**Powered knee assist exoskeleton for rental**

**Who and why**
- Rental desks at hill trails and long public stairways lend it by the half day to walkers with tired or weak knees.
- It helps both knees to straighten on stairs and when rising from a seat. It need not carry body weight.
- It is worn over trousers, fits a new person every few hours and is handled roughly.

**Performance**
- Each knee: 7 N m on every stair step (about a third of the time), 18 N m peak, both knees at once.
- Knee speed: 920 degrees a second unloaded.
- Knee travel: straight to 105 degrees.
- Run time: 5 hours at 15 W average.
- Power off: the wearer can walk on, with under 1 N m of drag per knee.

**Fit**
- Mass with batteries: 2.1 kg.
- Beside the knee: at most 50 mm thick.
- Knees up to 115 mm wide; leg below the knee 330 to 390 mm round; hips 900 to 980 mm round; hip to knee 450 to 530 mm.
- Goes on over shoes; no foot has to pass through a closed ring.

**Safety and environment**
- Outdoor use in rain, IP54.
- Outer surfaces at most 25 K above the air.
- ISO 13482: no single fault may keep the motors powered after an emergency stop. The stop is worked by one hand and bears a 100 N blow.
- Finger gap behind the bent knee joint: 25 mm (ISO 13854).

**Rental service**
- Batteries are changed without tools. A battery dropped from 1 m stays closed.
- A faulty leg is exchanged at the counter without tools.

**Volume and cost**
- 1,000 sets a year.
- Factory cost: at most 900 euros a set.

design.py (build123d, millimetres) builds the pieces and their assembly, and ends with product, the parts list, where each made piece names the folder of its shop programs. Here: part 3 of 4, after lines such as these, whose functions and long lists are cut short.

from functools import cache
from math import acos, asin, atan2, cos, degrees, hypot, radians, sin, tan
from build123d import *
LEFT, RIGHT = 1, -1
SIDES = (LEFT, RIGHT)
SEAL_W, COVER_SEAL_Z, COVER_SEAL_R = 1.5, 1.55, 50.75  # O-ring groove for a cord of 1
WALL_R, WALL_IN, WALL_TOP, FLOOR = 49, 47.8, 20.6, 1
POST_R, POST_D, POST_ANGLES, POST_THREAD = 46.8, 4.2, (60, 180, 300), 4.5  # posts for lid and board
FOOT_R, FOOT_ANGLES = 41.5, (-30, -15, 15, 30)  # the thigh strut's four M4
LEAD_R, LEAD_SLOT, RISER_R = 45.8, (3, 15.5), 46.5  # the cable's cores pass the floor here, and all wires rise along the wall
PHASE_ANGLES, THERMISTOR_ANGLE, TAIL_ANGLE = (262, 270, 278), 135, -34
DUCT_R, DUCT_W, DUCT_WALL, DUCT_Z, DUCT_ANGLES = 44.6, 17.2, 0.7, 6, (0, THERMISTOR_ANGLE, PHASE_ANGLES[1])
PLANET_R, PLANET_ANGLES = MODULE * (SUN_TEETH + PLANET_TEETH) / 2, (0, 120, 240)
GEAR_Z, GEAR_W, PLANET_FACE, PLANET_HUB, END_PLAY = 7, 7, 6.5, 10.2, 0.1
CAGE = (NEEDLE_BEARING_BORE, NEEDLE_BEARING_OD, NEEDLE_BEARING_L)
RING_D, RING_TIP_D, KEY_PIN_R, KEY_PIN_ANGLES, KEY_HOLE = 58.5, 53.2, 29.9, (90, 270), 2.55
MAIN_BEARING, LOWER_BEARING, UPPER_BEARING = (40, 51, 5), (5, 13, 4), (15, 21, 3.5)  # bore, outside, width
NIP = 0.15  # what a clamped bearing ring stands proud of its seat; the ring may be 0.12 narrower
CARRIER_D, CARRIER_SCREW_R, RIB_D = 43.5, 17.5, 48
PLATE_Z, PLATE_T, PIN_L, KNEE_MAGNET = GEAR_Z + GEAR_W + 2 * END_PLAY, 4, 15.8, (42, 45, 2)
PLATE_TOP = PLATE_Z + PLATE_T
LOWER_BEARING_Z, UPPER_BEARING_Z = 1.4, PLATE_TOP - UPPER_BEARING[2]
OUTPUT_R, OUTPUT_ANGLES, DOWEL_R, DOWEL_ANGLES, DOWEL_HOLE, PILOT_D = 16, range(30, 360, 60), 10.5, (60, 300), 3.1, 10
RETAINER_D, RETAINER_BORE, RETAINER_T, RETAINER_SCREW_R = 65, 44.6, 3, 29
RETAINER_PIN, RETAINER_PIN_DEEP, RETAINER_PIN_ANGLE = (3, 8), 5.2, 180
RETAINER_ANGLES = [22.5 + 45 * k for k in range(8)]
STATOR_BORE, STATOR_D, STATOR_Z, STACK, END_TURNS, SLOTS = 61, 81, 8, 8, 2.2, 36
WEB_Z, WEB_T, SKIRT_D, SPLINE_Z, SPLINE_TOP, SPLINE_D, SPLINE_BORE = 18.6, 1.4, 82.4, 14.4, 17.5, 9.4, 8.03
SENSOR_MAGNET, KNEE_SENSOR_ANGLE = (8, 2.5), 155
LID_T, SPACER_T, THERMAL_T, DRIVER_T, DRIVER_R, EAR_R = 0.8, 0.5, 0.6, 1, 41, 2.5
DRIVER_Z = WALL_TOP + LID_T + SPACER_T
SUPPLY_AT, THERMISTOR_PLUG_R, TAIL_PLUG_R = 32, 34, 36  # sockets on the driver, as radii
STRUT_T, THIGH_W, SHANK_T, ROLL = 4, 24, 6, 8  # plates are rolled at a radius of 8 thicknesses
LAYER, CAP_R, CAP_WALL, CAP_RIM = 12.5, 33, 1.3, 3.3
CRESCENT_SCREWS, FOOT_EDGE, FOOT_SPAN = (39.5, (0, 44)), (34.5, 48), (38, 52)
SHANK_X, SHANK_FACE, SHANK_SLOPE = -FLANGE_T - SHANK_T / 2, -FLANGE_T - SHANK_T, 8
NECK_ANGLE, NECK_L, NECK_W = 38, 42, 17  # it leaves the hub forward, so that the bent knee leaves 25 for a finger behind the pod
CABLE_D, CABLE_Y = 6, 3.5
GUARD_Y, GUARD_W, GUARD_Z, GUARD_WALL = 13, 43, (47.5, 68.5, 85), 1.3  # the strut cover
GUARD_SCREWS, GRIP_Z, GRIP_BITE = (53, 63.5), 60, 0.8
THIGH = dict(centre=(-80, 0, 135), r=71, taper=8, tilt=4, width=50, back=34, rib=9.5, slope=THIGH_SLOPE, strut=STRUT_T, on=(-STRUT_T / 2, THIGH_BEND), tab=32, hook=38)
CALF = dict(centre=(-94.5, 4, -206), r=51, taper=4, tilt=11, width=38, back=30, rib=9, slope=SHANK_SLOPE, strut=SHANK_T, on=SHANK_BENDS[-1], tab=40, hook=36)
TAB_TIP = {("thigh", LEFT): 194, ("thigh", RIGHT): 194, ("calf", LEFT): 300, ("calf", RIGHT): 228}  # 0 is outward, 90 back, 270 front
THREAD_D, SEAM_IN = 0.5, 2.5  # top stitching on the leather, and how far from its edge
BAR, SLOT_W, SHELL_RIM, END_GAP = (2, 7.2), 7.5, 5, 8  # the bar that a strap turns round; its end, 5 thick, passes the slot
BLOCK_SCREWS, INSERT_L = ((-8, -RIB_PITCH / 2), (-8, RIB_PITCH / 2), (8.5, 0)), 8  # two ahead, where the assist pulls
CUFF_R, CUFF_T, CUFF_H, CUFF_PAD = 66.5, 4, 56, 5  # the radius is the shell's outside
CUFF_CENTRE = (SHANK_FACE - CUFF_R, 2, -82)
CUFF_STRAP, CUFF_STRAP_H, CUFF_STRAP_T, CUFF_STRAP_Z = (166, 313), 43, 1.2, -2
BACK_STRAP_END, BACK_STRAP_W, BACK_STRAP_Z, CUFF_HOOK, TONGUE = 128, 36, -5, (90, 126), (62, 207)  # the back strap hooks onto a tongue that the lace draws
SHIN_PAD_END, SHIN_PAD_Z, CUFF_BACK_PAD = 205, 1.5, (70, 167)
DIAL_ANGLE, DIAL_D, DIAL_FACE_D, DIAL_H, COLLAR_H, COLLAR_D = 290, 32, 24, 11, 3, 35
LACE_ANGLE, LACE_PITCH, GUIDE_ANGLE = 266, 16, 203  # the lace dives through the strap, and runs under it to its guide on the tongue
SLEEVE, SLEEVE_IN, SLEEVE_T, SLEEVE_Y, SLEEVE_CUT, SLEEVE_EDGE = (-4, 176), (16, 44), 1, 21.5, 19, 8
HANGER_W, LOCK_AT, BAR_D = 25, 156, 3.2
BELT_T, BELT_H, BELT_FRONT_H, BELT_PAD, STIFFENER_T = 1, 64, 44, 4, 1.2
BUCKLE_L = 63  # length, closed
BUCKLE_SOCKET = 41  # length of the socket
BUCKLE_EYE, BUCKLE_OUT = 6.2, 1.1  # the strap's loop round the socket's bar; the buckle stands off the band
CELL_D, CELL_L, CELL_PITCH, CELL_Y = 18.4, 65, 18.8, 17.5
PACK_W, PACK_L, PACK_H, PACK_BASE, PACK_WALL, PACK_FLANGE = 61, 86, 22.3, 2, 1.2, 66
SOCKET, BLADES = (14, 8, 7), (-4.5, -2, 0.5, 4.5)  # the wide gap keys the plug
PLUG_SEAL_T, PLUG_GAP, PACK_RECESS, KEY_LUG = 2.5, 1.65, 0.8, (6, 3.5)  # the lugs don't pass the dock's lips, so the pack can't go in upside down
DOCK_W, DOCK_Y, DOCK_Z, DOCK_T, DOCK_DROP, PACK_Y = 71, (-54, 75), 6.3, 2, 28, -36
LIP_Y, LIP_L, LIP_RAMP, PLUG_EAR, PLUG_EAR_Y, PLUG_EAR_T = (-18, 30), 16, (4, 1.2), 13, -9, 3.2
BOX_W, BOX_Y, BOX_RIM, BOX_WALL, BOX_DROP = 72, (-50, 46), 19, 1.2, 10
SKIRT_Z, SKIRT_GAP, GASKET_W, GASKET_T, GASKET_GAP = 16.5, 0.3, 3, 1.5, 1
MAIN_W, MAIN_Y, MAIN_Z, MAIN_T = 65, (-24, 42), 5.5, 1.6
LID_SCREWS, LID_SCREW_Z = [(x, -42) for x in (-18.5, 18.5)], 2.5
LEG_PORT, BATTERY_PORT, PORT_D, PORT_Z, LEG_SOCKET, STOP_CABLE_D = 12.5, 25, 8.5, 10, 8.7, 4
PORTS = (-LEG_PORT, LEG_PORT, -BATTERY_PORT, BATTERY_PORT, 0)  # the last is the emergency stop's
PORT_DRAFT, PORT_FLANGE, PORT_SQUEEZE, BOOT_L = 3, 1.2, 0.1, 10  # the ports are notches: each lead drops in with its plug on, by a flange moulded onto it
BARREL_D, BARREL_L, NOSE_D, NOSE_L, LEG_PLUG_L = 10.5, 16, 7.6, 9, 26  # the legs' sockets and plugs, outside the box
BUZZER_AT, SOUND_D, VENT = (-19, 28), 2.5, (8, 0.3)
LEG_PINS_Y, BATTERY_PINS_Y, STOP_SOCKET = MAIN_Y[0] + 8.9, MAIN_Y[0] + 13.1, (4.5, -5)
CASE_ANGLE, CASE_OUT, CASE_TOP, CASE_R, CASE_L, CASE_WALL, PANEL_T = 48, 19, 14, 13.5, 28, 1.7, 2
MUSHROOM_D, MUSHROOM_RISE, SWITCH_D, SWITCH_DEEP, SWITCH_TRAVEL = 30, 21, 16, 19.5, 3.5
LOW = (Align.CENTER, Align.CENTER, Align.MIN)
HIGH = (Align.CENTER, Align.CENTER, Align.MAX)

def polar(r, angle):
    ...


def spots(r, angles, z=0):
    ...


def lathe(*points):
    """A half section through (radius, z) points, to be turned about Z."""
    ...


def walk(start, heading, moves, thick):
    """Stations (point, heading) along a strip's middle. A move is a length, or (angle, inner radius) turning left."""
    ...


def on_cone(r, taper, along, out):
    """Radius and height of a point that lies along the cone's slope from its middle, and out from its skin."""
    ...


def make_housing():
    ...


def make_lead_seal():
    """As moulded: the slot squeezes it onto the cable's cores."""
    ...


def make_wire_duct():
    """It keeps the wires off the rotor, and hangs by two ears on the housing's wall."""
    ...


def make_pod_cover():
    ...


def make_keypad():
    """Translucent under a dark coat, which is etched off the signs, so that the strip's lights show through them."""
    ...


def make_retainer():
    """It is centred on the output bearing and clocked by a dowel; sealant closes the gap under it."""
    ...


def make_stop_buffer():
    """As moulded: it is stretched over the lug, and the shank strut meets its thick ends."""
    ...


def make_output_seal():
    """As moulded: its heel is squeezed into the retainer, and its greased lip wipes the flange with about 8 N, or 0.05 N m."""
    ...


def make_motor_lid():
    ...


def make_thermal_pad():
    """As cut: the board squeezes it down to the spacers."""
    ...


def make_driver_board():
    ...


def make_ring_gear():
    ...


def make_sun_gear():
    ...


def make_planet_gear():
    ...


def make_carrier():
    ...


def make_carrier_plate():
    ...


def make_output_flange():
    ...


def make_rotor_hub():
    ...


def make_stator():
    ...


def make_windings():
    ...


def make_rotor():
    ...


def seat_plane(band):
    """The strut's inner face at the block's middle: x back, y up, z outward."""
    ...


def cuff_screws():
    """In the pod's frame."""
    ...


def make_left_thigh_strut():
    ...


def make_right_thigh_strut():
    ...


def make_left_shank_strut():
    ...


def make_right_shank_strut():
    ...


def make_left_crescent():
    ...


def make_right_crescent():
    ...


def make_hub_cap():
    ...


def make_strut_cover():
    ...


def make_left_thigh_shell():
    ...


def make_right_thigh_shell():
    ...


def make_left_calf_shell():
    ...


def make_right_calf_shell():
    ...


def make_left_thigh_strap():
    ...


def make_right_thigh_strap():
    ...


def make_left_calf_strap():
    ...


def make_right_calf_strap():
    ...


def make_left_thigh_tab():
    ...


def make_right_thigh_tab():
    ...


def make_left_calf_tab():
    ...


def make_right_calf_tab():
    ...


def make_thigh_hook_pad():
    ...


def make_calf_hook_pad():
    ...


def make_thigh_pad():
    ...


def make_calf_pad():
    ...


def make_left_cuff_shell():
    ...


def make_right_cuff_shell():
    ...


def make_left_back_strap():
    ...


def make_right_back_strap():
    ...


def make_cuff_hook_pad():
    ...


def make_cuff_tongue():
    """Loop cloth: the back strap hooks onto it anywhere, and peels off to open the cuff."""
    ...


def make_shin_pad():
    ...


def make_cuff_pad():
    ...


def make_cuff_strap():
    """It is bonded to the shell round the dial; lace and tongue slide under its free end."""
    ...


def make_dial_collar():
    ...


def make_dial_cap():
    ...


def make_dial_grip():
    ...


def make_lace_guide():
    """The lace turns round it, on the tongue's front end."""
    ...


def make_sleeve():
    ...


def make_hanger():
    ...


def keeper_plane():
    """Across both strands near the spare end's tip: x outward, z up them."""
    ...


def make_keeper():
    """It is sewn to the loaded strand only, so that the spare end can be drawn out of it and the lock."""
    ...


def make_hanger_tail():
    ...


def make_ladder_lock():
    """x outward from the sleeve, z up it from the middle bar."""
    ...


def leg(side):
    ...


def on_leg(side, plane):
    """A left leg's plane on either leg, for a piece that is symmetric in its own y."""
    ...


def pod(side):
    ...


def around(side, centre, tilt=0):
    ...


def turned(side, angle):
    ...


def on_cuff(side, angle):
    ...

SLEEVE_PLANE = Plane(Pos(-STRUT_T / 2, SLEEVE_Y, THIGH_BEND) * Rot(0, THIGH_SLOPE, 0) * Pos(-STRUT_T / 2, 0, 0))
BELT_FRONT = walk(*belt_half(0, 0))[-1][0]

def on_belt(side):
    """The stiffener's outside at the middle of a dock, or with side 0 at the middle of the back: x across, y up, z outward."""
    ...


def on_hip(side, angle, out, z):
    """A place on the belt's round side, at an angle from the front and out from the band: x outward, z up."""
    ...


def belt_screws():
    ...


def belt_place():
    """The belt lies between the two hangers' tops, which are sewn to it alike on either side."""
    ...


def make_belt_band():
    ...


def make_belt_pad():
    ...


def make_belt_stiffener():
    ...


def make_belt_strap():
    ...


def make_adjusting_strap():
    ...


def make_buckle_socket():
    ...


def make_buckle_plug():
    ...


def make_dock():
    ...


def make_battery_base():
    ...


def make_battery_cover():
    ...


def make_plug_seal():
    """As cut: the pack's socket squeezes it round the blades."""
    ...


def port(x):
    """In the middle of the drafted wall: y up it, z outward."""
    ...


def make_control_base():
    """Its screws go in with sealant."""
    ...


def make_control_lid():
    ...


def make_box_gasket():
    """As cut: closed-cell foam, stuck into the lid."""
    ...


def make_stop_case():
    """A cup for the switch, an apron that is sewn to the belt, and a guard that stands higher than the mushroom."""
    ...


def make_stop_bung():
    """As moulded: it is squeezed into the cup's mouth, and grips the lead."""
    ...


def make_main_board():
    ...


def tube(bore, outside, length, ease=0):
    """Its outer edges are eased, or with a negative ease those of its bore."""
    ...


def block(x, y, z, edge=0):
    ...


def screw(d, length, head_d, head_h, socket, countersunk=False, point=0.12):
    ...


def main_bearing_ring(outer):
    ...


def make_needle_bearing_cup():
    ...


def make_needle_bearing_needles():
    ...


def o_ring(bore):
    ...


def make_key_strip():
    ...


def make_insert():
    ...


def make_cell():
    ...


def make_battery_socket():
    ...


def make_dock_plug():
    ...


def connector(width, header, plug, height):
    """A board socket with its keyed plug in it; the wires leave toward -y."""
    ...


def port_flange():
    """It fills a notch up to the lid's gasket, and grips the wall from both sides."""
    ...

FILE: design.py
def grommet(cable):
    with BuildPart() as piece:
        add(port_flange())
        with Locations((0, 0, BOX_WALL / 2 + 1)):
            Cone(PORT_D / 2 + 0.8, cable / 2 + 0.8, BOOT_L, align=LOW)
        Hole(cable / 2)
    return piece.part


def make_leg_socket():
    with BuildPart() as socket:
        add(port_flange())
        with Locations((0, 0, BARREL_L)):
            Cylinder(BARREL_D / 2, BARREL_L - BOX_WALL / 2, align=HIGH)
            Hole((NOSE_D - 2 * PORT_SQUEEZE) / 2, NOSE_L + 0.5)
    return socket.part


def make_leg_plug():
    r, nose, lead = BARREL_D / 2, NOSE_D / 2, CABLE_D / 2
    with BuildPart() as plug:
        revolve(lathe((0, -NOSE_L), (nose - 0.5, -NOSE_L), (nose, 1 - NOSE_L), (nose, 0), (r, 0), (r, LEG_PLUG_L - BOOT_L), (lead + 0.8, LEG_PLUG_L), (0, LEG_PLUG_L)), Axis.Z)
    return plug.part


def make_switch_body():
    r = SWITCH_D / 2
    with BuildPart() as body:
        revolve(lathe((0, -SWITCH_DEEP), (r - 0.6, -SWITCH_DEEP), (r - 0.6, -9.5), (r, -9), (r, 0), (r + 2, 0), (r + 2, 6), (5, 6), (5, -2), (0, -2)), Axis.Z)
    return body.part


def make_switch_button():
    r, low = MUSHROOM_D / 2, 6 + SWITCH_TRAVEL
    with BuildPart() as button:
        revolve(lathe((0, SWITCH_TRAVEL - 2), (4.9, SWITCH_TRAVEL - 2), (4.9, low), (9, low), (r, low + 4), (r, MUSHROOM_RISE), (0, MUSHROOM_RISE)), Axis.Z)
        fillet(button.edges().sort_by(Axis.Z)[-1], 3)
    return button.part


if __name__ == "__main__":
    FLIP = Rot(180, 0, 0)
    in_pods = lambda part, *places: [pod(s) * p * part for s in SIDES for p in places or [Pos()]]
    ring_of = lambda r, angles, z, turn=Pos(): [Rot(0, 0, a) * Pos(r, 0, z) * turn for a in angles]
    band_at = lambda s, band: around(s, band["centre"], band["tilt"])
    shell_at = lambda s, band: around(s, band["centre"], band["slope"])
    seats = lambda *bands: [on_leg(s, seat_plane(band)) * Pos(p) for s in SIDES for band in bands for p in BLOCK_SCREWS]
    cuff = lambda s, ends, z=0: around(s, CUFF_CENTRE) * Pos(0, 0, z) * turned(s, sum(ends) / 2)
    cuff_at = lambda s: around(s, CUFF_CENTRE) * Rot(0, 0 if s == LEFT else 180, 0)
    guard = lambda s: pod(s) * Pos(0, -s * GUARD_Y)
    sleeve_at = lambda s: on_leg(s, SLEEVE_PLANE)
    belt = belt_place()

    buckle = belt * Pos(0, BELT_FRONT.Y - BELT_T) * Plane.XZ.location
    closed = buckle * Pos(BUCKLE_SOCKET - BUCKLE_L / 2, 0, BUCKLE_OUT)
    dock_at = lambda s: belt * on_belt(s)
    pack = lambda s: dock_at(s) * Pos(0, PACK_Y, DOCK_Z + DOCK_T)
    box, stop = belt * on_belt(0), belt * on_hip(RIGHT, CASE_ANGLE, CASE_OUT, CASE_TOP)
    leg_port = lambda s: box * port(-s * LEG_PORT)
    board_top, cell_z = MAIN_Z + MAIN_T, PACK_BASE + CELL_D / 2
    cells = [Pos(k * CELL_PITCH, CELL_Y + CELL_L * (k == 0), cell_z) * Rot(90 if k == 0 else -90, 0, 0) for k in (-1, 0, 1)]
    strips = lambda x: [Pos(-x, CELL_Y + CELL_L, cell_z) * Rot(-90, 0, 0), Pos(x, CELL_Y, cell_z) * Rot(90, 0, 0)]
    housing, planet, hub_cap, windings = make_housing(), make_planet_gear(), make_hub_cap(), make_windings()
    m4, m3, m25 = lambda length: screw(4, length, 7.6, 2.2, 2.5), lambda length: screw(3, length, 5.7, 1.65, 2), lambda length: screw(2.5, length, 5.6, 0, 1.5, True)
    tapping = lambda length: screw(2.9, length, 5.5, 2.4, 2, point=0.4)
    hook_at = lambda s, name, band: band_at(s, band) * turned(s, TAB_TIP[name, s] + 3 + band["hook"] / 2)
    inner_hook_at = lambda s: band_at(s, CALF) * turned(s, TAB_TIP["calf", s] - END_GAP - 2 - CALF["hook"] / 2)
    needles = ring_of(PLANET_R, PLANET_ANGLES, GEAR_Z + END_PLAY + (GEAR_W - CAGE[2]) / 2)

    assembly = Compound(children=[
        belt * make_belt_band(),  # Belt band-1
        belt * make_belt_pad(),  # Belt pad-1
        belt * make_belt_stiffener(),  # Belt stiffener-1
        buckle * Rot(0, 0, 180) * make_belt_strap(),  # Belt strap-1
        buckle * make_adjusting_strap(),  # Adjusting strap-1
        closed * make_buckle_socket(),  # Buckle socket-1
        closed * make_buckle_plug(),  # Buckle plug-1
        *[dock_at(s) * make_dock() for s in SIDES],  # Dock
        *[belt * p * Pos(0, 0, -STIFFENER_T) * FLIP * tapping(8) for p in belt_screws()[:8]],  # Dock screw
        *[pack(s) * make_dock_plug() for s in SIDES],  # Dock plug
        *[pack(s) * Pos(way * PLUG_EAR, PLUG_EAR_Y, PLUG_EAR_T) * tapping(9.5) for s in SIDES for way in (-1, 1)],  # Plug screw
        *[pack(s) * Pos(0, -PLUG_GAP, PACK_BASE + SOCKET[2] / 2) * Rot(-90, 0, 0) * make_plug_seal() for s in SIDES],  # Plug seal
        *[pack(s) * make_battery_base() for s in SIDES],  # Battery base
        *[pack(s) * make_battery_cover() for s in SIDES],  # Battery cover
        *[pack(s) * make_battery_socket() for s in SIDES],  # Battery socket
        *[pack(s) * p * make_cell() for s in SIDES for p in cells],  # Cell
        *[pack(s) * p * block(CELL_PITCH + 6, 8, 0.2) for s in SIDES for p in strips(CELL_PITCH / 2)],  # Cell link
        *[pack(s) * p * block(8, 10, 0.2) for s in SIDES for p in strips(-CELL_PITCH)],  # Cell tab
        *[pack(s) * Pos(0, 12.5, PACK_BASE) * block(50, 3, 16) for s in SIDES],  # Protection board
        box * make_control_base(),  # Control base-1
        box * make_control_lid(),  # Control lid-1
        box * Pos(0, 0, BOX_RIM + GASKET_GAP - GASKET_T) * make_box_gasket(),  # Box gasket-1
        box * Pos(0, 0, MAIN_Z) * make_main_board(),  # Main board-1
        *[p * FLIP * tapping(16) for p in [belt * p * Pos(0, 0, -STIFFENER_T) for p in belt_screws()[8:]] + [box * Pos(*p, LID_SCREW_Z) for p in LID_SCREWS]],  # Box screw
        *[box * Pos(-s * LEG_SOCKET, MAIN_Y[0], board_top) * connector(15.6, 10, 10, 7.4) for s in SIDES],  # Leg connector
        *[box * Pos(-s * BATTERY_PORT, MAIN_Y[0], board_top) * connector(10.2, 12, 8, 5.2) for s in SIDES],  # Battery connector
        box * Pos(*STOP_SOCKET, board_top) * block(8.3, 4.3, 6.5, 0.4),  # Stop connector-1
        *[leg_port(s) * make_leg_socket() for s in SIDES],  # Leg socket
        *[leg_port(s) * Pos(0, 0, BARREL_L) * make_leg_plug() for s in SIDES],  # Leg plug
        *[box * port(x) * grommet(CABLE_D) for x in PORTS[2:4]],  # Grommet
        box * port(PORTS[4]) * grommet(STOP_CABLE_D),  # Stop grommet-1
        box * Pos(*BUZZER_AT, BOX_RIM + GASKET_GAP - VENT[1]) * tube(0, *VENT),  # Sound membrane-1
        stop * make_stop_case(),  # Stop case-1
        stop * Pos(0, 0, -CASE_L) * make_stop_bung(),  # Stop bung-1
        stop * make_switch_body(),  # Stop switch-1
        stop * Pos(0, 0, -PANEL_T - 4) * tube(SWITCH_D, 19, 4, 0.4),  # Stop switch ring-1
        stop * make_switch_button(),  # Stop button-1
        *[sleeve_at(s) * make_hanger() for s in SIDES],  # Hanger
        *[sleeve_at(s) * keeper_plane().location * make_keeper() for s in SIDES],  # Keeper
        *in_pods(housing),  # Housing
        *in_pods(make_pod_cover()),  # Pod cover
        *in_pods(make_keypad()),  # Keypad
        *in_pods(make_key_strip()),  # Key strip
        *in_pods(o_ring(2 * COVER_SEAL_R), Pos(0, 0, COVER_SEAL_Z)),  # Cover seal
        *in_pods(make_ring_gear()),  # Ring gear
        *in_pods(tube(0, 2.5, 10, 0.25), *ring_of(KEY_PIN_R, KEY_PIN_ANGLES, GEAR_Z + GEAR_W - 11)),  # Key pin
        *in_pods(main_bearing_ring(True), Pos(0, 0, -NIP)),  # Output bearing outer ring
        *in_pods(main_bearing_ring(False), Pos(0, 0, -NIP)),  # Output bearing inner ring
        *in_pods(make_retainer()),  # Retainer
        *in_pods(tube(0, *RETAINER_PIN, 0.3), *ring_of(RETAINER_SCREW_R, [RETAINER_PIN_ANGLE], RETAINER_PIN_DEEP - RETAINER_PIN[1])),  # Retainer dowel
        *in_pods(make_output_seal()),  # Output seal
        *in_pods(make_stop_buffer()),  # Stop buffer
        *in_pods(m25(6), *ring_of(RETAINER_SCREW_R, RETAINER_ANGLES, -RETAINER_T, FLIP)),  # Retainer screw, thread lock
        *in_pods(make_lead_seal(), Pos(LEAD_R, 0)),  # Lead seal
        *in_pods(make_wire_duct(), *[Rot(0, 0, a) for a in DUCT_ANGLES]),  # Wire duct
        *in_pods(make_stator(), Pos(0, 0, STATOR_Z)),  # Stator
        *in_pods(windings, Pos(0, 0, STATOR_Z)),  # Windings
        *in_pods(block(3, 2, 1.2), *ring_of(36, [THERMISTOR_ANGLE - 5], STATOR_Z - END_TURNS, FLIP)),  # Thermistor
        *in_pods(make_motor_lid(), Pos(0, 0, WALL_TOP)),  # Motor lid
        *in_pods(tube(2.7, 5, SPACER_T), *ring_of(POST_R, POST_ANGLES, WALL_TOP + LID_T)),  # Board spacer
        *in_pods(make_thermal_pad(), Pos(0, 0, WALL_TOP + LID_T)),  # Thermal pad
        *in_pods(make_driver_board(), Pos(0, 0, DRIVER_Z)),  # Driver board
        *in_pods(connector(21, 6, 3, 2), Pos(SUPPLY_AT, 0, DRIVER_Z + DRIVER_T) * Rot(0, 0, 90)),  # Supply connector
        *in_pods(screw(2, 6, 4, 1.6, 1.3), *ring_of(POST_R, POST_ANGLES, DRIVER_Z + DRIVER_T)),  # Board screw, thread lock
        *in_pods(make_carrier()),  # Carrier
        *in_pods(make_carrier_plate()),  # Carrier plate
        *in_pods(tube(*KNEE_MAGNET, 0.2), Pos(0, 0, PLATE_TOP - KNEE_MAGNET[2])),  # Knee magnet
        *in_pods(m25(8), *ring_of(CARRIER_SCREW_R, [a + 60 for a in PLANET_ANGLES], PLATE_TOP)),  # Carrier screw, thread lock
        *in_pods(tube(0, CAGE[0], PIN_L, 0.3), *ring_of(PLANET_R, PLANET_ANGLES, PLATE_TOP - PIN_L)),  # Planet pin
        *in_pods(planet, *ring_of(PLANET_R, PLANET_ANGLES, GEAR_Z + END_PLAY)),  # Planet gear
        *in_pods(make_needle_bearing_cup(), *needles),  # Needle cup
        *in_pods(make_needle_bearing_needles(), *needles),  # Needle cage
        *in_pods(tube(8, *LOWER_BEARING[1:], 0.2), Pos(0, 0, LOWER_BEARING_Z)),  # Sun bearing outer ring
        *in_pods(tube(LOWER_BEARING[0], 7.6, LOWER_BEARING[2], -0.2), Pos(0, 0, LOWER_BEARING_Z)),  # Sun bearing inner ring
        *in_pods(tube(17.4, *UPPER_BEARING[1:], 0.2), Pos(0, 0, UPPER_BEARING_Z)),  # Rotor bearing outer ring
        *in_pods(tube(UPPER_BEARING[0], 17.2, UPPER_BEARING[2], -0.2), Pos(0, 0, UPPER_BEARING_Z)),  # Rotor bearing inner ring
        *in_pods(make_sun_gear()),  # Sun gear
        *in_pods(make_rotor_hub()),  # Rotor hub
        *in_pods(make_rotor()),  # Rotor
        *in_pods(tube(0, *SENSOR_MAGNET, 0.2), Pos(0, 0, SPLINE_TOP)),  # Encoder magnet
        *in_pods(make_output_flange()),  # Output flange
        *in_pods(tube(0, 3, 12, 0.3), *ring_of(DOWEL_R, DOWEL_ANGLES, SHANK_FACE + 1)),  # Output dowel
        *in_pods(screw(3, 16, 6.7, 0, 2, True), *ring_of(OUTPUT_R, OUTPUT_ANGLES, SHANK_FACE, FLIP)),  # Output screw, thread lock
        *[pod(s) * Rot(0, 0, -s * NECK_ANGLE) * hub_cap for s in SIDES],  # Hub cap
        *in_pods(m3(6), Pos(0, 0, SHANK_FACE - CAP_WALL) * FLIP),  # Cap screw
        pod(LEFT) * make_left_crescent(),  # Left crescent-1
        pod(RIGHT) * make_right_crescent(),  # Right crescent-1
        *[pod(s) * Pos(x, s * y, z) * FLIP * m3(5) for s in SIDES for x, y, z in spots(*CRESCENT_SCREWS, -STRUT_T - 2)],  # Crescent screw
        *in_pods(screw(4, 10, 8.96, 0, 2.5, True), *ring_of(FOOT_R, FOOT_ANGLES, -STRUT_T, FLIP)),  # Strut screw, thread lock
        *[guard(s) * make_strut_cover() for s in SIDES],  # Strut cover
        *[guard(s) * Pos(x, 0, -STRUT_T - GUARD_WALL) * FLIP * m3(5) for s in SIDES for x in GUARD_SCREWS],  # Strut cover screw
        leg(LEFT) * make_left_thigh_strut(),  # Left thigh strut-1
        leg(RIGHT) * make_right_thigh_strut(),  # Right thigh strut-1
        leg(LEFT) * make_left_shank_strut(),  # Left shank strut-1
        leg(RIGHT) * make_right_shank_strut(),  # Right shank strut-1
        shell_at(LEFT, THIGH) * make_left_thigh_shell(),  # Left thigh shell-1
        shell_at(RIGHT, THIGH) * make_right_thigh_shell(),  # Right thigh shell-1
        shell_at(LEFT, CALF) * make_left_calf_shell(),  # Left calf shell-1
        shell_at(RIGHT, CALF) * make_right_calf_shell(),  # Right calf shell-1
        *[p * make_insert() for p in seats(THIGH, CALF)],  # Shell insert
        *[p * Pos(0, 0, STRUT_T) * m4(12) for p in seats(THIGH)],  # Shell screw, thread lock
        *[p * Pos(0, 0, SHANK_T) * m4(14) for p in seats(CALF)],  # Calf screw, thread lock
        band_at(LEFT, THIGH) * make_left_thigh_strap(),  # Left thigh strap-1
        band_at(RIGHT, THIGH) * make_right_thigh_strap(),  # Right thigh strap-1
        band_at(LEFT, CALF) * make_left_calf_strap(),  # Left calf strap-1
        band_at(RIGHT, CALF) * make_right_calf_strap(),  # Right calf strap-1
        band_at(LEFT, THIGH) * Rot(0, 0, TAB_TIP["thigh", LEFT]) * make_left_thigh_tab(),  # Left thigh tab-1
        band_at(RIGHT, THIGH) * Rot(0, 0, -TAB_TIP["thigh", RIGHT]) * make_right_thigh_tab(),  # Right thigh tab-1
        band_at(LEFT, CALF) * Rot(0, 0, TAB_TIP["calf", LEFT]) * make_left_calf_tab(),  # Left calf tab-1
        band_at(RIGHT, CALF) * Rot(0, 0, -TAB_TIP["calf", RIGHT]) * make_right_calf_tab(),  # Right calf tab-1
        *[hook_at(s, "thigh", THIGH) * make_thigh_hook_pad() for s in SIDES],  # Thigh hook pad
        *[p * make_calf_hook_pad() for s in SIDES for p in (hook_at(s, "calf", CALF), inner_hook_at(s))],  # Calf hook pad
        *[band_at(s, THIGH) * Rot(0, 0, 90) * make_thigh_pad() for s in SIDES],  # Thigh pad
        *[band_at(s, CALF) * Rot(0, 0, 90) * make_calf_pad() for s in SIDES],  # Calf pad
        around(LEFT, CUFF_CENTRE) * make_left_cuff_shell(),  # Left cuff shell-1
        around(RIGHT, CUFF_CENTRE) * make_right_cuff_shell(),  # Right cuff shell-1
        *[pod(s) * Pos(x, s * y, SHANK_FACE - CUFF_T) * FLIP * screw(4, 10, 8.96, 0, 2.5, True) for s in SIDES for x, y in cuff_screws()],  # Cuff screw, thread lock
        around(LEFT, CUFF_CENTRE) * make_left_back_strap(),  # Left back strap-1
        around(RIGHT, CUFF_CENTRE) * make_right_back_strap(),  # Right back strap-1
        *[cuff(s, CUFF_HOOK, BACK_STRAP_Z) * make_cuff_hook_pad() for s in SIDES],  # Cuff hook pad
        *[cuff(s, TONGUE, BACK_STRAP_Z) * make_cuff_tongue() for s in SIDES],  # Cuff tongue
        *[cuff_at(s) * Pos(0, 0, s * SHIN_PAD_Z) * make_shin_pad() for s in SIDES],  # Shin pad
        *[cuff(s, CUFF_BACK_PAD, CUFF_STRAP_Z) * make_cuff_pad() for s in SIDES],  # Cuff pad
        *[cuff_at(s) * Pos(0, 0, s * CUFF_STRAP_Z) * make_cuff_strap() for s in SIDES],  # Cuff strap
        *[on_cuff(s, DIAL_ANGLE) * make_dial_collar() for s in SIDES],  # Dial collar
        *[on_cuff(s, DIAL_ANGLE) * make_dial_cap() for s in SIDES],  # Dial cap
        *[on_cuff(s, DIAL_ANGLE) * make_dial_grip() for s in SIDES],  # Dial grip
        *[cuff(s, (GUIDE_ANGLE, GUIDE_ANGLE), CUFF_STRAP_Z) * make_lace_guide() for s in SIDES],  # Lace guide
        *[sleeve_at(s) * make_sleeve() for s in SIDES],  # Sleeve
        *[sleeve_at(s) * make_hanger_tail() for s in SIDES],  # Hanger tail
        *[sleeve_at(s) * Pos(SLEEVE_IN[0] + SLEEVE_T, 0, LOCK_AT) * make_ladder_lock() for s in SIDES],  # Ladder lock
    ])

    # ------------------------------------------------------------ the product
    NAME, N = {LEFT: "left", RIGHT: "right"}, {LEFT: 1, RIGHT: 2}
    point = lambda place, *p: [round(v, 3) for v in (place * Pos(*p)).position]
    way = lambda place, *v: [round(c, 6) for c in (place * Pos(*v)).position - place.position]
    one = lambda s, *names: [f"{name}-{N[s]}" for name in names]
    some = lambda s, name, count: [f"{name}-{(N[s] - 1) * count + k + 1}" for k in range(count)]
    locked = lambda s, name, count: some(s, f"{name} screw, thread lock", count)
    own = lambda s, *names: [f"{NAME[s].title()} {name}-1" for name in names]
    made = lambda material, finish, *names, **more: {name: {"folder": name.lower().replace(" ", "_"), "material": material, "finish": finish, **more} for name in names}
    both = lambda *names: [f"{hand} {name}" for name in names for hand in ("Left", "Right")]
    unit = lambda name, material, finish, grams: {"bought": name, "material": material, "finish": finish, "grams": grams}
    black = lambda name: {"bought": name, "finish": "blackened steel"}
    MOTOR = "frameless outer-rotor brushless motor 8108, 36 slots, 42 poles, 1.1 N m, 2.8 N m peak, 24 V"
    CROSSED = "crossed roller bearing 40 x 51 x 5, sealed, 2.2 kN, 49 N m"
    DRAWN_CUP = "drawn cup needle bearing HK0408, 4 x 8 x 8"
    DIAL, BUCKLE = "lacing dial 32 mm with ratchet and spool", "side-release buckle 38 mm, acetal, black"
    SWITCH = "short-body emergency stop switch, hole 16.2, head 30, 19.5 deep, twist release, 2 NC, IP65"
    THIN, RING_THREAD = "thin section ball bearing ET2115, 15 x 21 x 3.5, 0.94 kN", {"d": SWITCH_D, "pitch": 1}
    ALLOY, HARD_ALLOY, GEAR_STEEL = "aluminium 6061-T6", "aluminium 7075-T6", "case-hardening steel 16MnCr5"

    pieces = {
        **made(ALLOY, "#1b1b1c anodised", "Housing", "Retainer", "Rotor hub"),
        **made(HARD_ALLOY, "aluminium", "Carrier", "Carrier plate"),
        **made(HARD_ALLOY, "#1b1b1c anodised", "Output flange"),
        **made(HARD_ALLOY, "#19191a paint", *both("thigh strut", "shank strut", "cuff shell")),
        **made("aluminium 5052-H32", "aluminium", "Motor lid"),
        **made(GEAR_STEEL, "steel", "Sun gear", "Planet gear"),
        **made("alloy steel 42CrMo4", "steel", "Ring gear"),
        **made("PC-ABS", "#1d1d1f plastic", "Pod cover", "Strut cover"),
        **made("PC-ABS", "#77777a plastic", "Hub cap", *both("crescent")),
        **made("PC-ABS", "yellow plastic", "Stop case"),
        **made("PA6", "#d8d5c8 plastic", "Wire duct"),
        **made("TPU", "#202020 rubber", "Stop buffer"),
        **made("rubber NBR", "black rubber", "Output seal"),
        **made("PC-ABS V0", "#2b2b2d plastic", "Dock", "Battery base", "Battery cover", "Control base", "Control lid"),
        **made("PA6-GF30", "#1a1a1a plastic", *both("thigh shell", "calf shell")),
        **made("silicone", "#303032 rubber", "Keypad", "Lead seal", "Stop bung"),
        **made("silicone", "light grey rubber", "Thermal pad"),
        **made("PP", "#222222 plastic", "Belt stiffener"),
        **made("leather", "#202020 leather", "Cuff strap", *both("thigh tab", "calf tab")),
        **made("fabric", "#161616 fabric", *both("thigh strap", "calf strap", "back strap"), "Thigh hook pad", "Calf hook pad", "Cuff hook pad", "Cuff tongue", "Sleeve", "Hanger", "Hanger tail",
               "Belt band", "Belt strap", "Adjusting strap"),
        **made("foam", "#1c1c1c foam", "Thigh pad", "Calf pad", "Shin pad", "Cuff pad", "Belt pad", "Box gasket", "Plug seal"),
        **made("FR4", "green", "Driver board", "Main board"),
        "Stator": unit(MOTOR, "laminated silicon steel", "steel", 74),
        "Windings": unit(MOTOR, "copper", "copper", 48),
        "Rotor": unit(MOTOR, "steel ring with neodymium magnets", "nickel", 60),
        "Thermistor": unit("NTC thermistor 10k with leads", "epoxy", "black plastic", 0.02),
        "Output bearing outer ring": unit(CROSSED, "bearing steel", "ground steel", 15),
        "Output bearing inner ring": unit(CROSSED, "bearing steel", "ground steel", 15),
        "Sun bearing outer ring": {"bought": "BEARING 695"},
        "Sun bearing inner ring": {"bought": "BEARING 695"},
        "Rotor bearing outer ring": unit(THIN, "bearing steel", "ground steel", 1.7),
        "Rotor bearing inner ring": unit(THIN, "bearing steel", "ground steel", 1.2),
        "Needle cup": unit(DRAWN_CUP, "case-hardened sheet steel", "bright steel", 0.88),
        "Needle cage": unit(DRAWN_CUP, "bearing steel 100Cr6 needles in a steel cage", "bright steel", 0.72),
        "Planet pin": unit("loose needle roller 4 x 15.8 G2, DIN 5402", "bearing steel", "ground steel", 1.6),
        "Key pin": unit("hardened dowel pin 2.5 m6 x 10, steel, ISO 8734", "hardened steel", "ground steel", 0.4),
        "Output dowel": unit("hardened dowel pin 3 m6 x 12, steel, ISO 8734", "hardened steel", "ground steel", 0.7),
        "Retainer dowel": unit("hardened dowel pin 3 m6 x 8, steel, ISO 8734", "hardened steel", "ground steel", 0.4),
        "Board spacer": unit("small washer M2.5, 2.7 x 5 x 0.5, steel, ISO 7092", "steel", "zinc steel", 0.06),
        "Cover seal": {"bought": "ORING 101.5x1"},
        "Encoder magnet": unit("diametral encoder magnet 8 x 2.5", "neodymium", "nickel", 0.9),
        "Knee magnet": unit("diametral ring magnet 45 x 42 x 2, bonded neodymium", "neodymium", "dark grey plastic", 2.4),
        "Key strip": unit("membrane key strip, 3 metal domes, lit by a red, a green and 2 white LEDs, with flat tail of 8 poles", "PET", "dark grey plastic", 0.4),
        "Supply connector": unit("Pico-Lock 2.0 socket with keyed plug, 8 poles, 6.5 A each", "PA6", "black plastic", 0.8),
        "Leg connector": unit("Micro-Fit 3.0 socket with keyed plug, 8 poles, 8.5 A each", "PA6", "black plastic", 3.2),
        "Battery connector": unit("XT30 socket with keyed plug, 2 poles, 15 A, 30 A peak", "PA6", "yellow plastic", 2),
        "Stop connector": unit("JST GH socket with keyed plug, 4 poles, 1 A", "PA6", "white plastic", 0.3),
        "Leg socket": unit("sealed keyed socket, 2 poles of 20 A and 4 for signals, IP66, moulded onto its pigtail with a slide-in flange", "rubber", "black rubber", 3),
        "Leg plug": unit("sealed keyed plug, 2 poles of 20 A and 4 for signals, IP66, moulded onto the leg cable", "rubber", "black rubber", 3.5),
        "Grommet": unit("slide-in strain relief grommet, moulded onto a 6 mm cable, notch 8.5", "rubber", "black rubber", 1),
        "Stop grommet": unit("slide-in strain relief grommet, moulded onto a 4 mm cable, notch 8.5", "rubber", "black rubber", 1),
        "Sound membrane": unit("self-adhesive acoustic vent 8 mm, a membrane on a PET carrier, IP67", "PET", "black fabric", 0.02),
        "Stop switch": {**unit(SWITCH, "PA6", "black plastic", 7), "threads": [{"male": True, **RING_THREAD, "from": [0, 0, -9], "to": [0, 0, -0.5]}]},
        "Stop switch ring": {**unit(SWITCH, "PA6", "grey plastic", 1), "threads": [{"male": False, **RING_THREAD, "from": [0, 0, 0], "to": [0, 0, 4]}]},
        "Stop button": unit(SWITCH, "PA6", "red plastic", 5),
        "Cell": unit("lithium-ion power cell 18650, 3.6 V 3.5 Ah, 17 A lasting, 35 A pulse, 25 milliohms", "steel", "blue plastic", 47),
        "Cell link": unit("nickel strip 8 x 0.2, 25 long", "nickel", "nickel", 0.35),
        "Cell tab": unit("nickel strip 8 x 0.2, 10 long", "nickel", "nickel", 0.15),
        "Protection board": unit("3S protection board 30 A with balancer, fuse and thermistor", "FR4", "green", 5),
        "Battery socket": unit("keyed battery blade socket, 4 poles, 30 A, with flange", "PA6", "black plastic", 1.5),
        "Dock plug": unit("keyed battery blade plug, 4 poles, 30 A, with moulded lead", "PA6", "black plastic", 3.5),
        "Dial collar": unit(DIAL, "acetal", "black plastic", 4),
        "Dial cap": unit(DIAL, "PC", "black plastic", 3),
        "Dial grip": unit(DIAL, "TPU", "#a5a5a7 plastic", 2),
        "Lace guide": unit("textile lace guide 22 mm, sew-on", "fabric", "#202020 fabric", 0.25),
        "Ladder lock": unit("ladder lock 25 mm, acetal, black", "acetal", "#1a1a1a plastic", 3),
        "Keeper": unit("elastic webbing keeper 25 mm, sew-on", "fabric", "#161616 fabric", 0.3),
        "Buckle socket": unit(BUCKLE, "acetal", "black plastic", 6.4),
        "Buckle plug": unit(BUCKLE, "acetal", "black plastic", 5.6),
        "Cuff screw, thread lock": black("ISO10642 M4x10"),
        "Shell insert": {"bought": "INSERT M4x8"},
        "Shell screw, thread lock": black("ISO7380 M4x12"),
        "Calf screw, thread lock": black("ISO7380 M4x14"),
        "Strut screw, thread lock": black("ISO10642 M4x10"),
        "Crescent screw": black("ISO7380 M3x5"),
        "Strut cover screw": black("ISO7380 M3x5"),
        "Cap screw": black("ISO7380 M3x6"),
        "Output screw, thread lock": {"bought": "ISO10642 M3x16"},
        "Retainer screw, thread lock": {"bought": "ISO10642 M2.5x6"},
        "Carrier screw, thread lock": {"bought": "ISO10642 M2.5x8"},
        "Board screw, thread lock": {"bought": "ISO7045 M2x6"},
        "Dock screw": black("TAPPING 2.9x8"),  # its point ends below the face that the pack slides on
        "Plug screw": black("TAPPING 2.9x9.5"),
        "Box screw": black("TAPPING 2.9x16"),
    }

    bodies = {"belt": ["Belt band-1"], "stop button": ["Stop button-1"]}
    joints = [{"name": "stop button", "type": "slide", "on": "belt", "moves": "stop button", "at": point(stop, 0, 0, 4), "axis": way(stop, 0, 0, -1), "range": [0, SWITCH_TRAVEL],
               "holds_by": ["Stop button-1", "Stop switch-1"]}]
    # A strap that is "sewn" to a buckle, lock or shell goes round its bar and is sewn to itself
    joins = [["Belt pad-1", "Belt band-1", "sew"], ["Belt stiffener-1", "Belt band-1", "sew"], ["Buckle plug-1", "Buckle socket-1", "snap"], ["Stop connector-1", "Main board-1", "solder"],
             ["Stop case-1", "Belt band-1", "sew"], ["Stop bung-1", "Stop case-1", "press"], ["Box gasket-1", "Control lid-1", "glue"], ["Sound membrane-1", "Control lid-1", "glue"],
             ["Belt strap-1", "Belt band-1", "sew"], ["Belt strap-1", "Buckle socket-1", "sew"], ["Adjusting strap-1", "Belt band-1", "sew"]]
    stops, couples, drives, limbs, cables, order = [], [], [], [], [], []
    put = lambda copies, place, v, travel: {"put": copies, "from": way(place, *v), "travel": travel}
    sewn = lambda copies, how="wound": {"put": copies, "in_place": how}  # "wound" strips are wrapped on and sewn or bonded; "opened" rings are stretched on
    UP, DOWN = (0, 0, 1), (0, 0, -1)

    def cable(d, colour, *stations, of="rubber"):
        cables.append({"d": d, "finish": f"{colour} {of}", "through": [[body, point(place, *p), way(place, *Vector(v).normalized())] for body, place, p, v in stations]})

    def seam(body, s, place, r, taper, out, ends, height, corners):
        """A row of stitches round a strip on a limb."""
        run, half, (first, last) = radians(ends[1] - ends[0]) * (r + out) - 2 * SEAM_IN - sum(corners), height / 2 - SEAM_IN, corners
        along, stations = [run / (1 + int(run / 25))] * (1 + int(run / 25)), []
        for p, a in walk((SEAM_IN + first, -half), 0, [*along, (90, last), 2 * (half - last), (90, last), *along, (90, first), 2 * (half - first), (90, first)], 0):
            (radius, z), (ahead, up) = on_cone(r, taper, p.Y, out + THREAD_D / 2), polar(1, a)
            stations.append((body, place * turned(s, ends[0] + degrees(p.X / (r + out))), (radius, 0, z), (up * sin(radians(taper)), s * ahead, up * cos(radians(taper)))))
        cable(THREAD_D, "#3a3a3a", *stations, of="fabric")
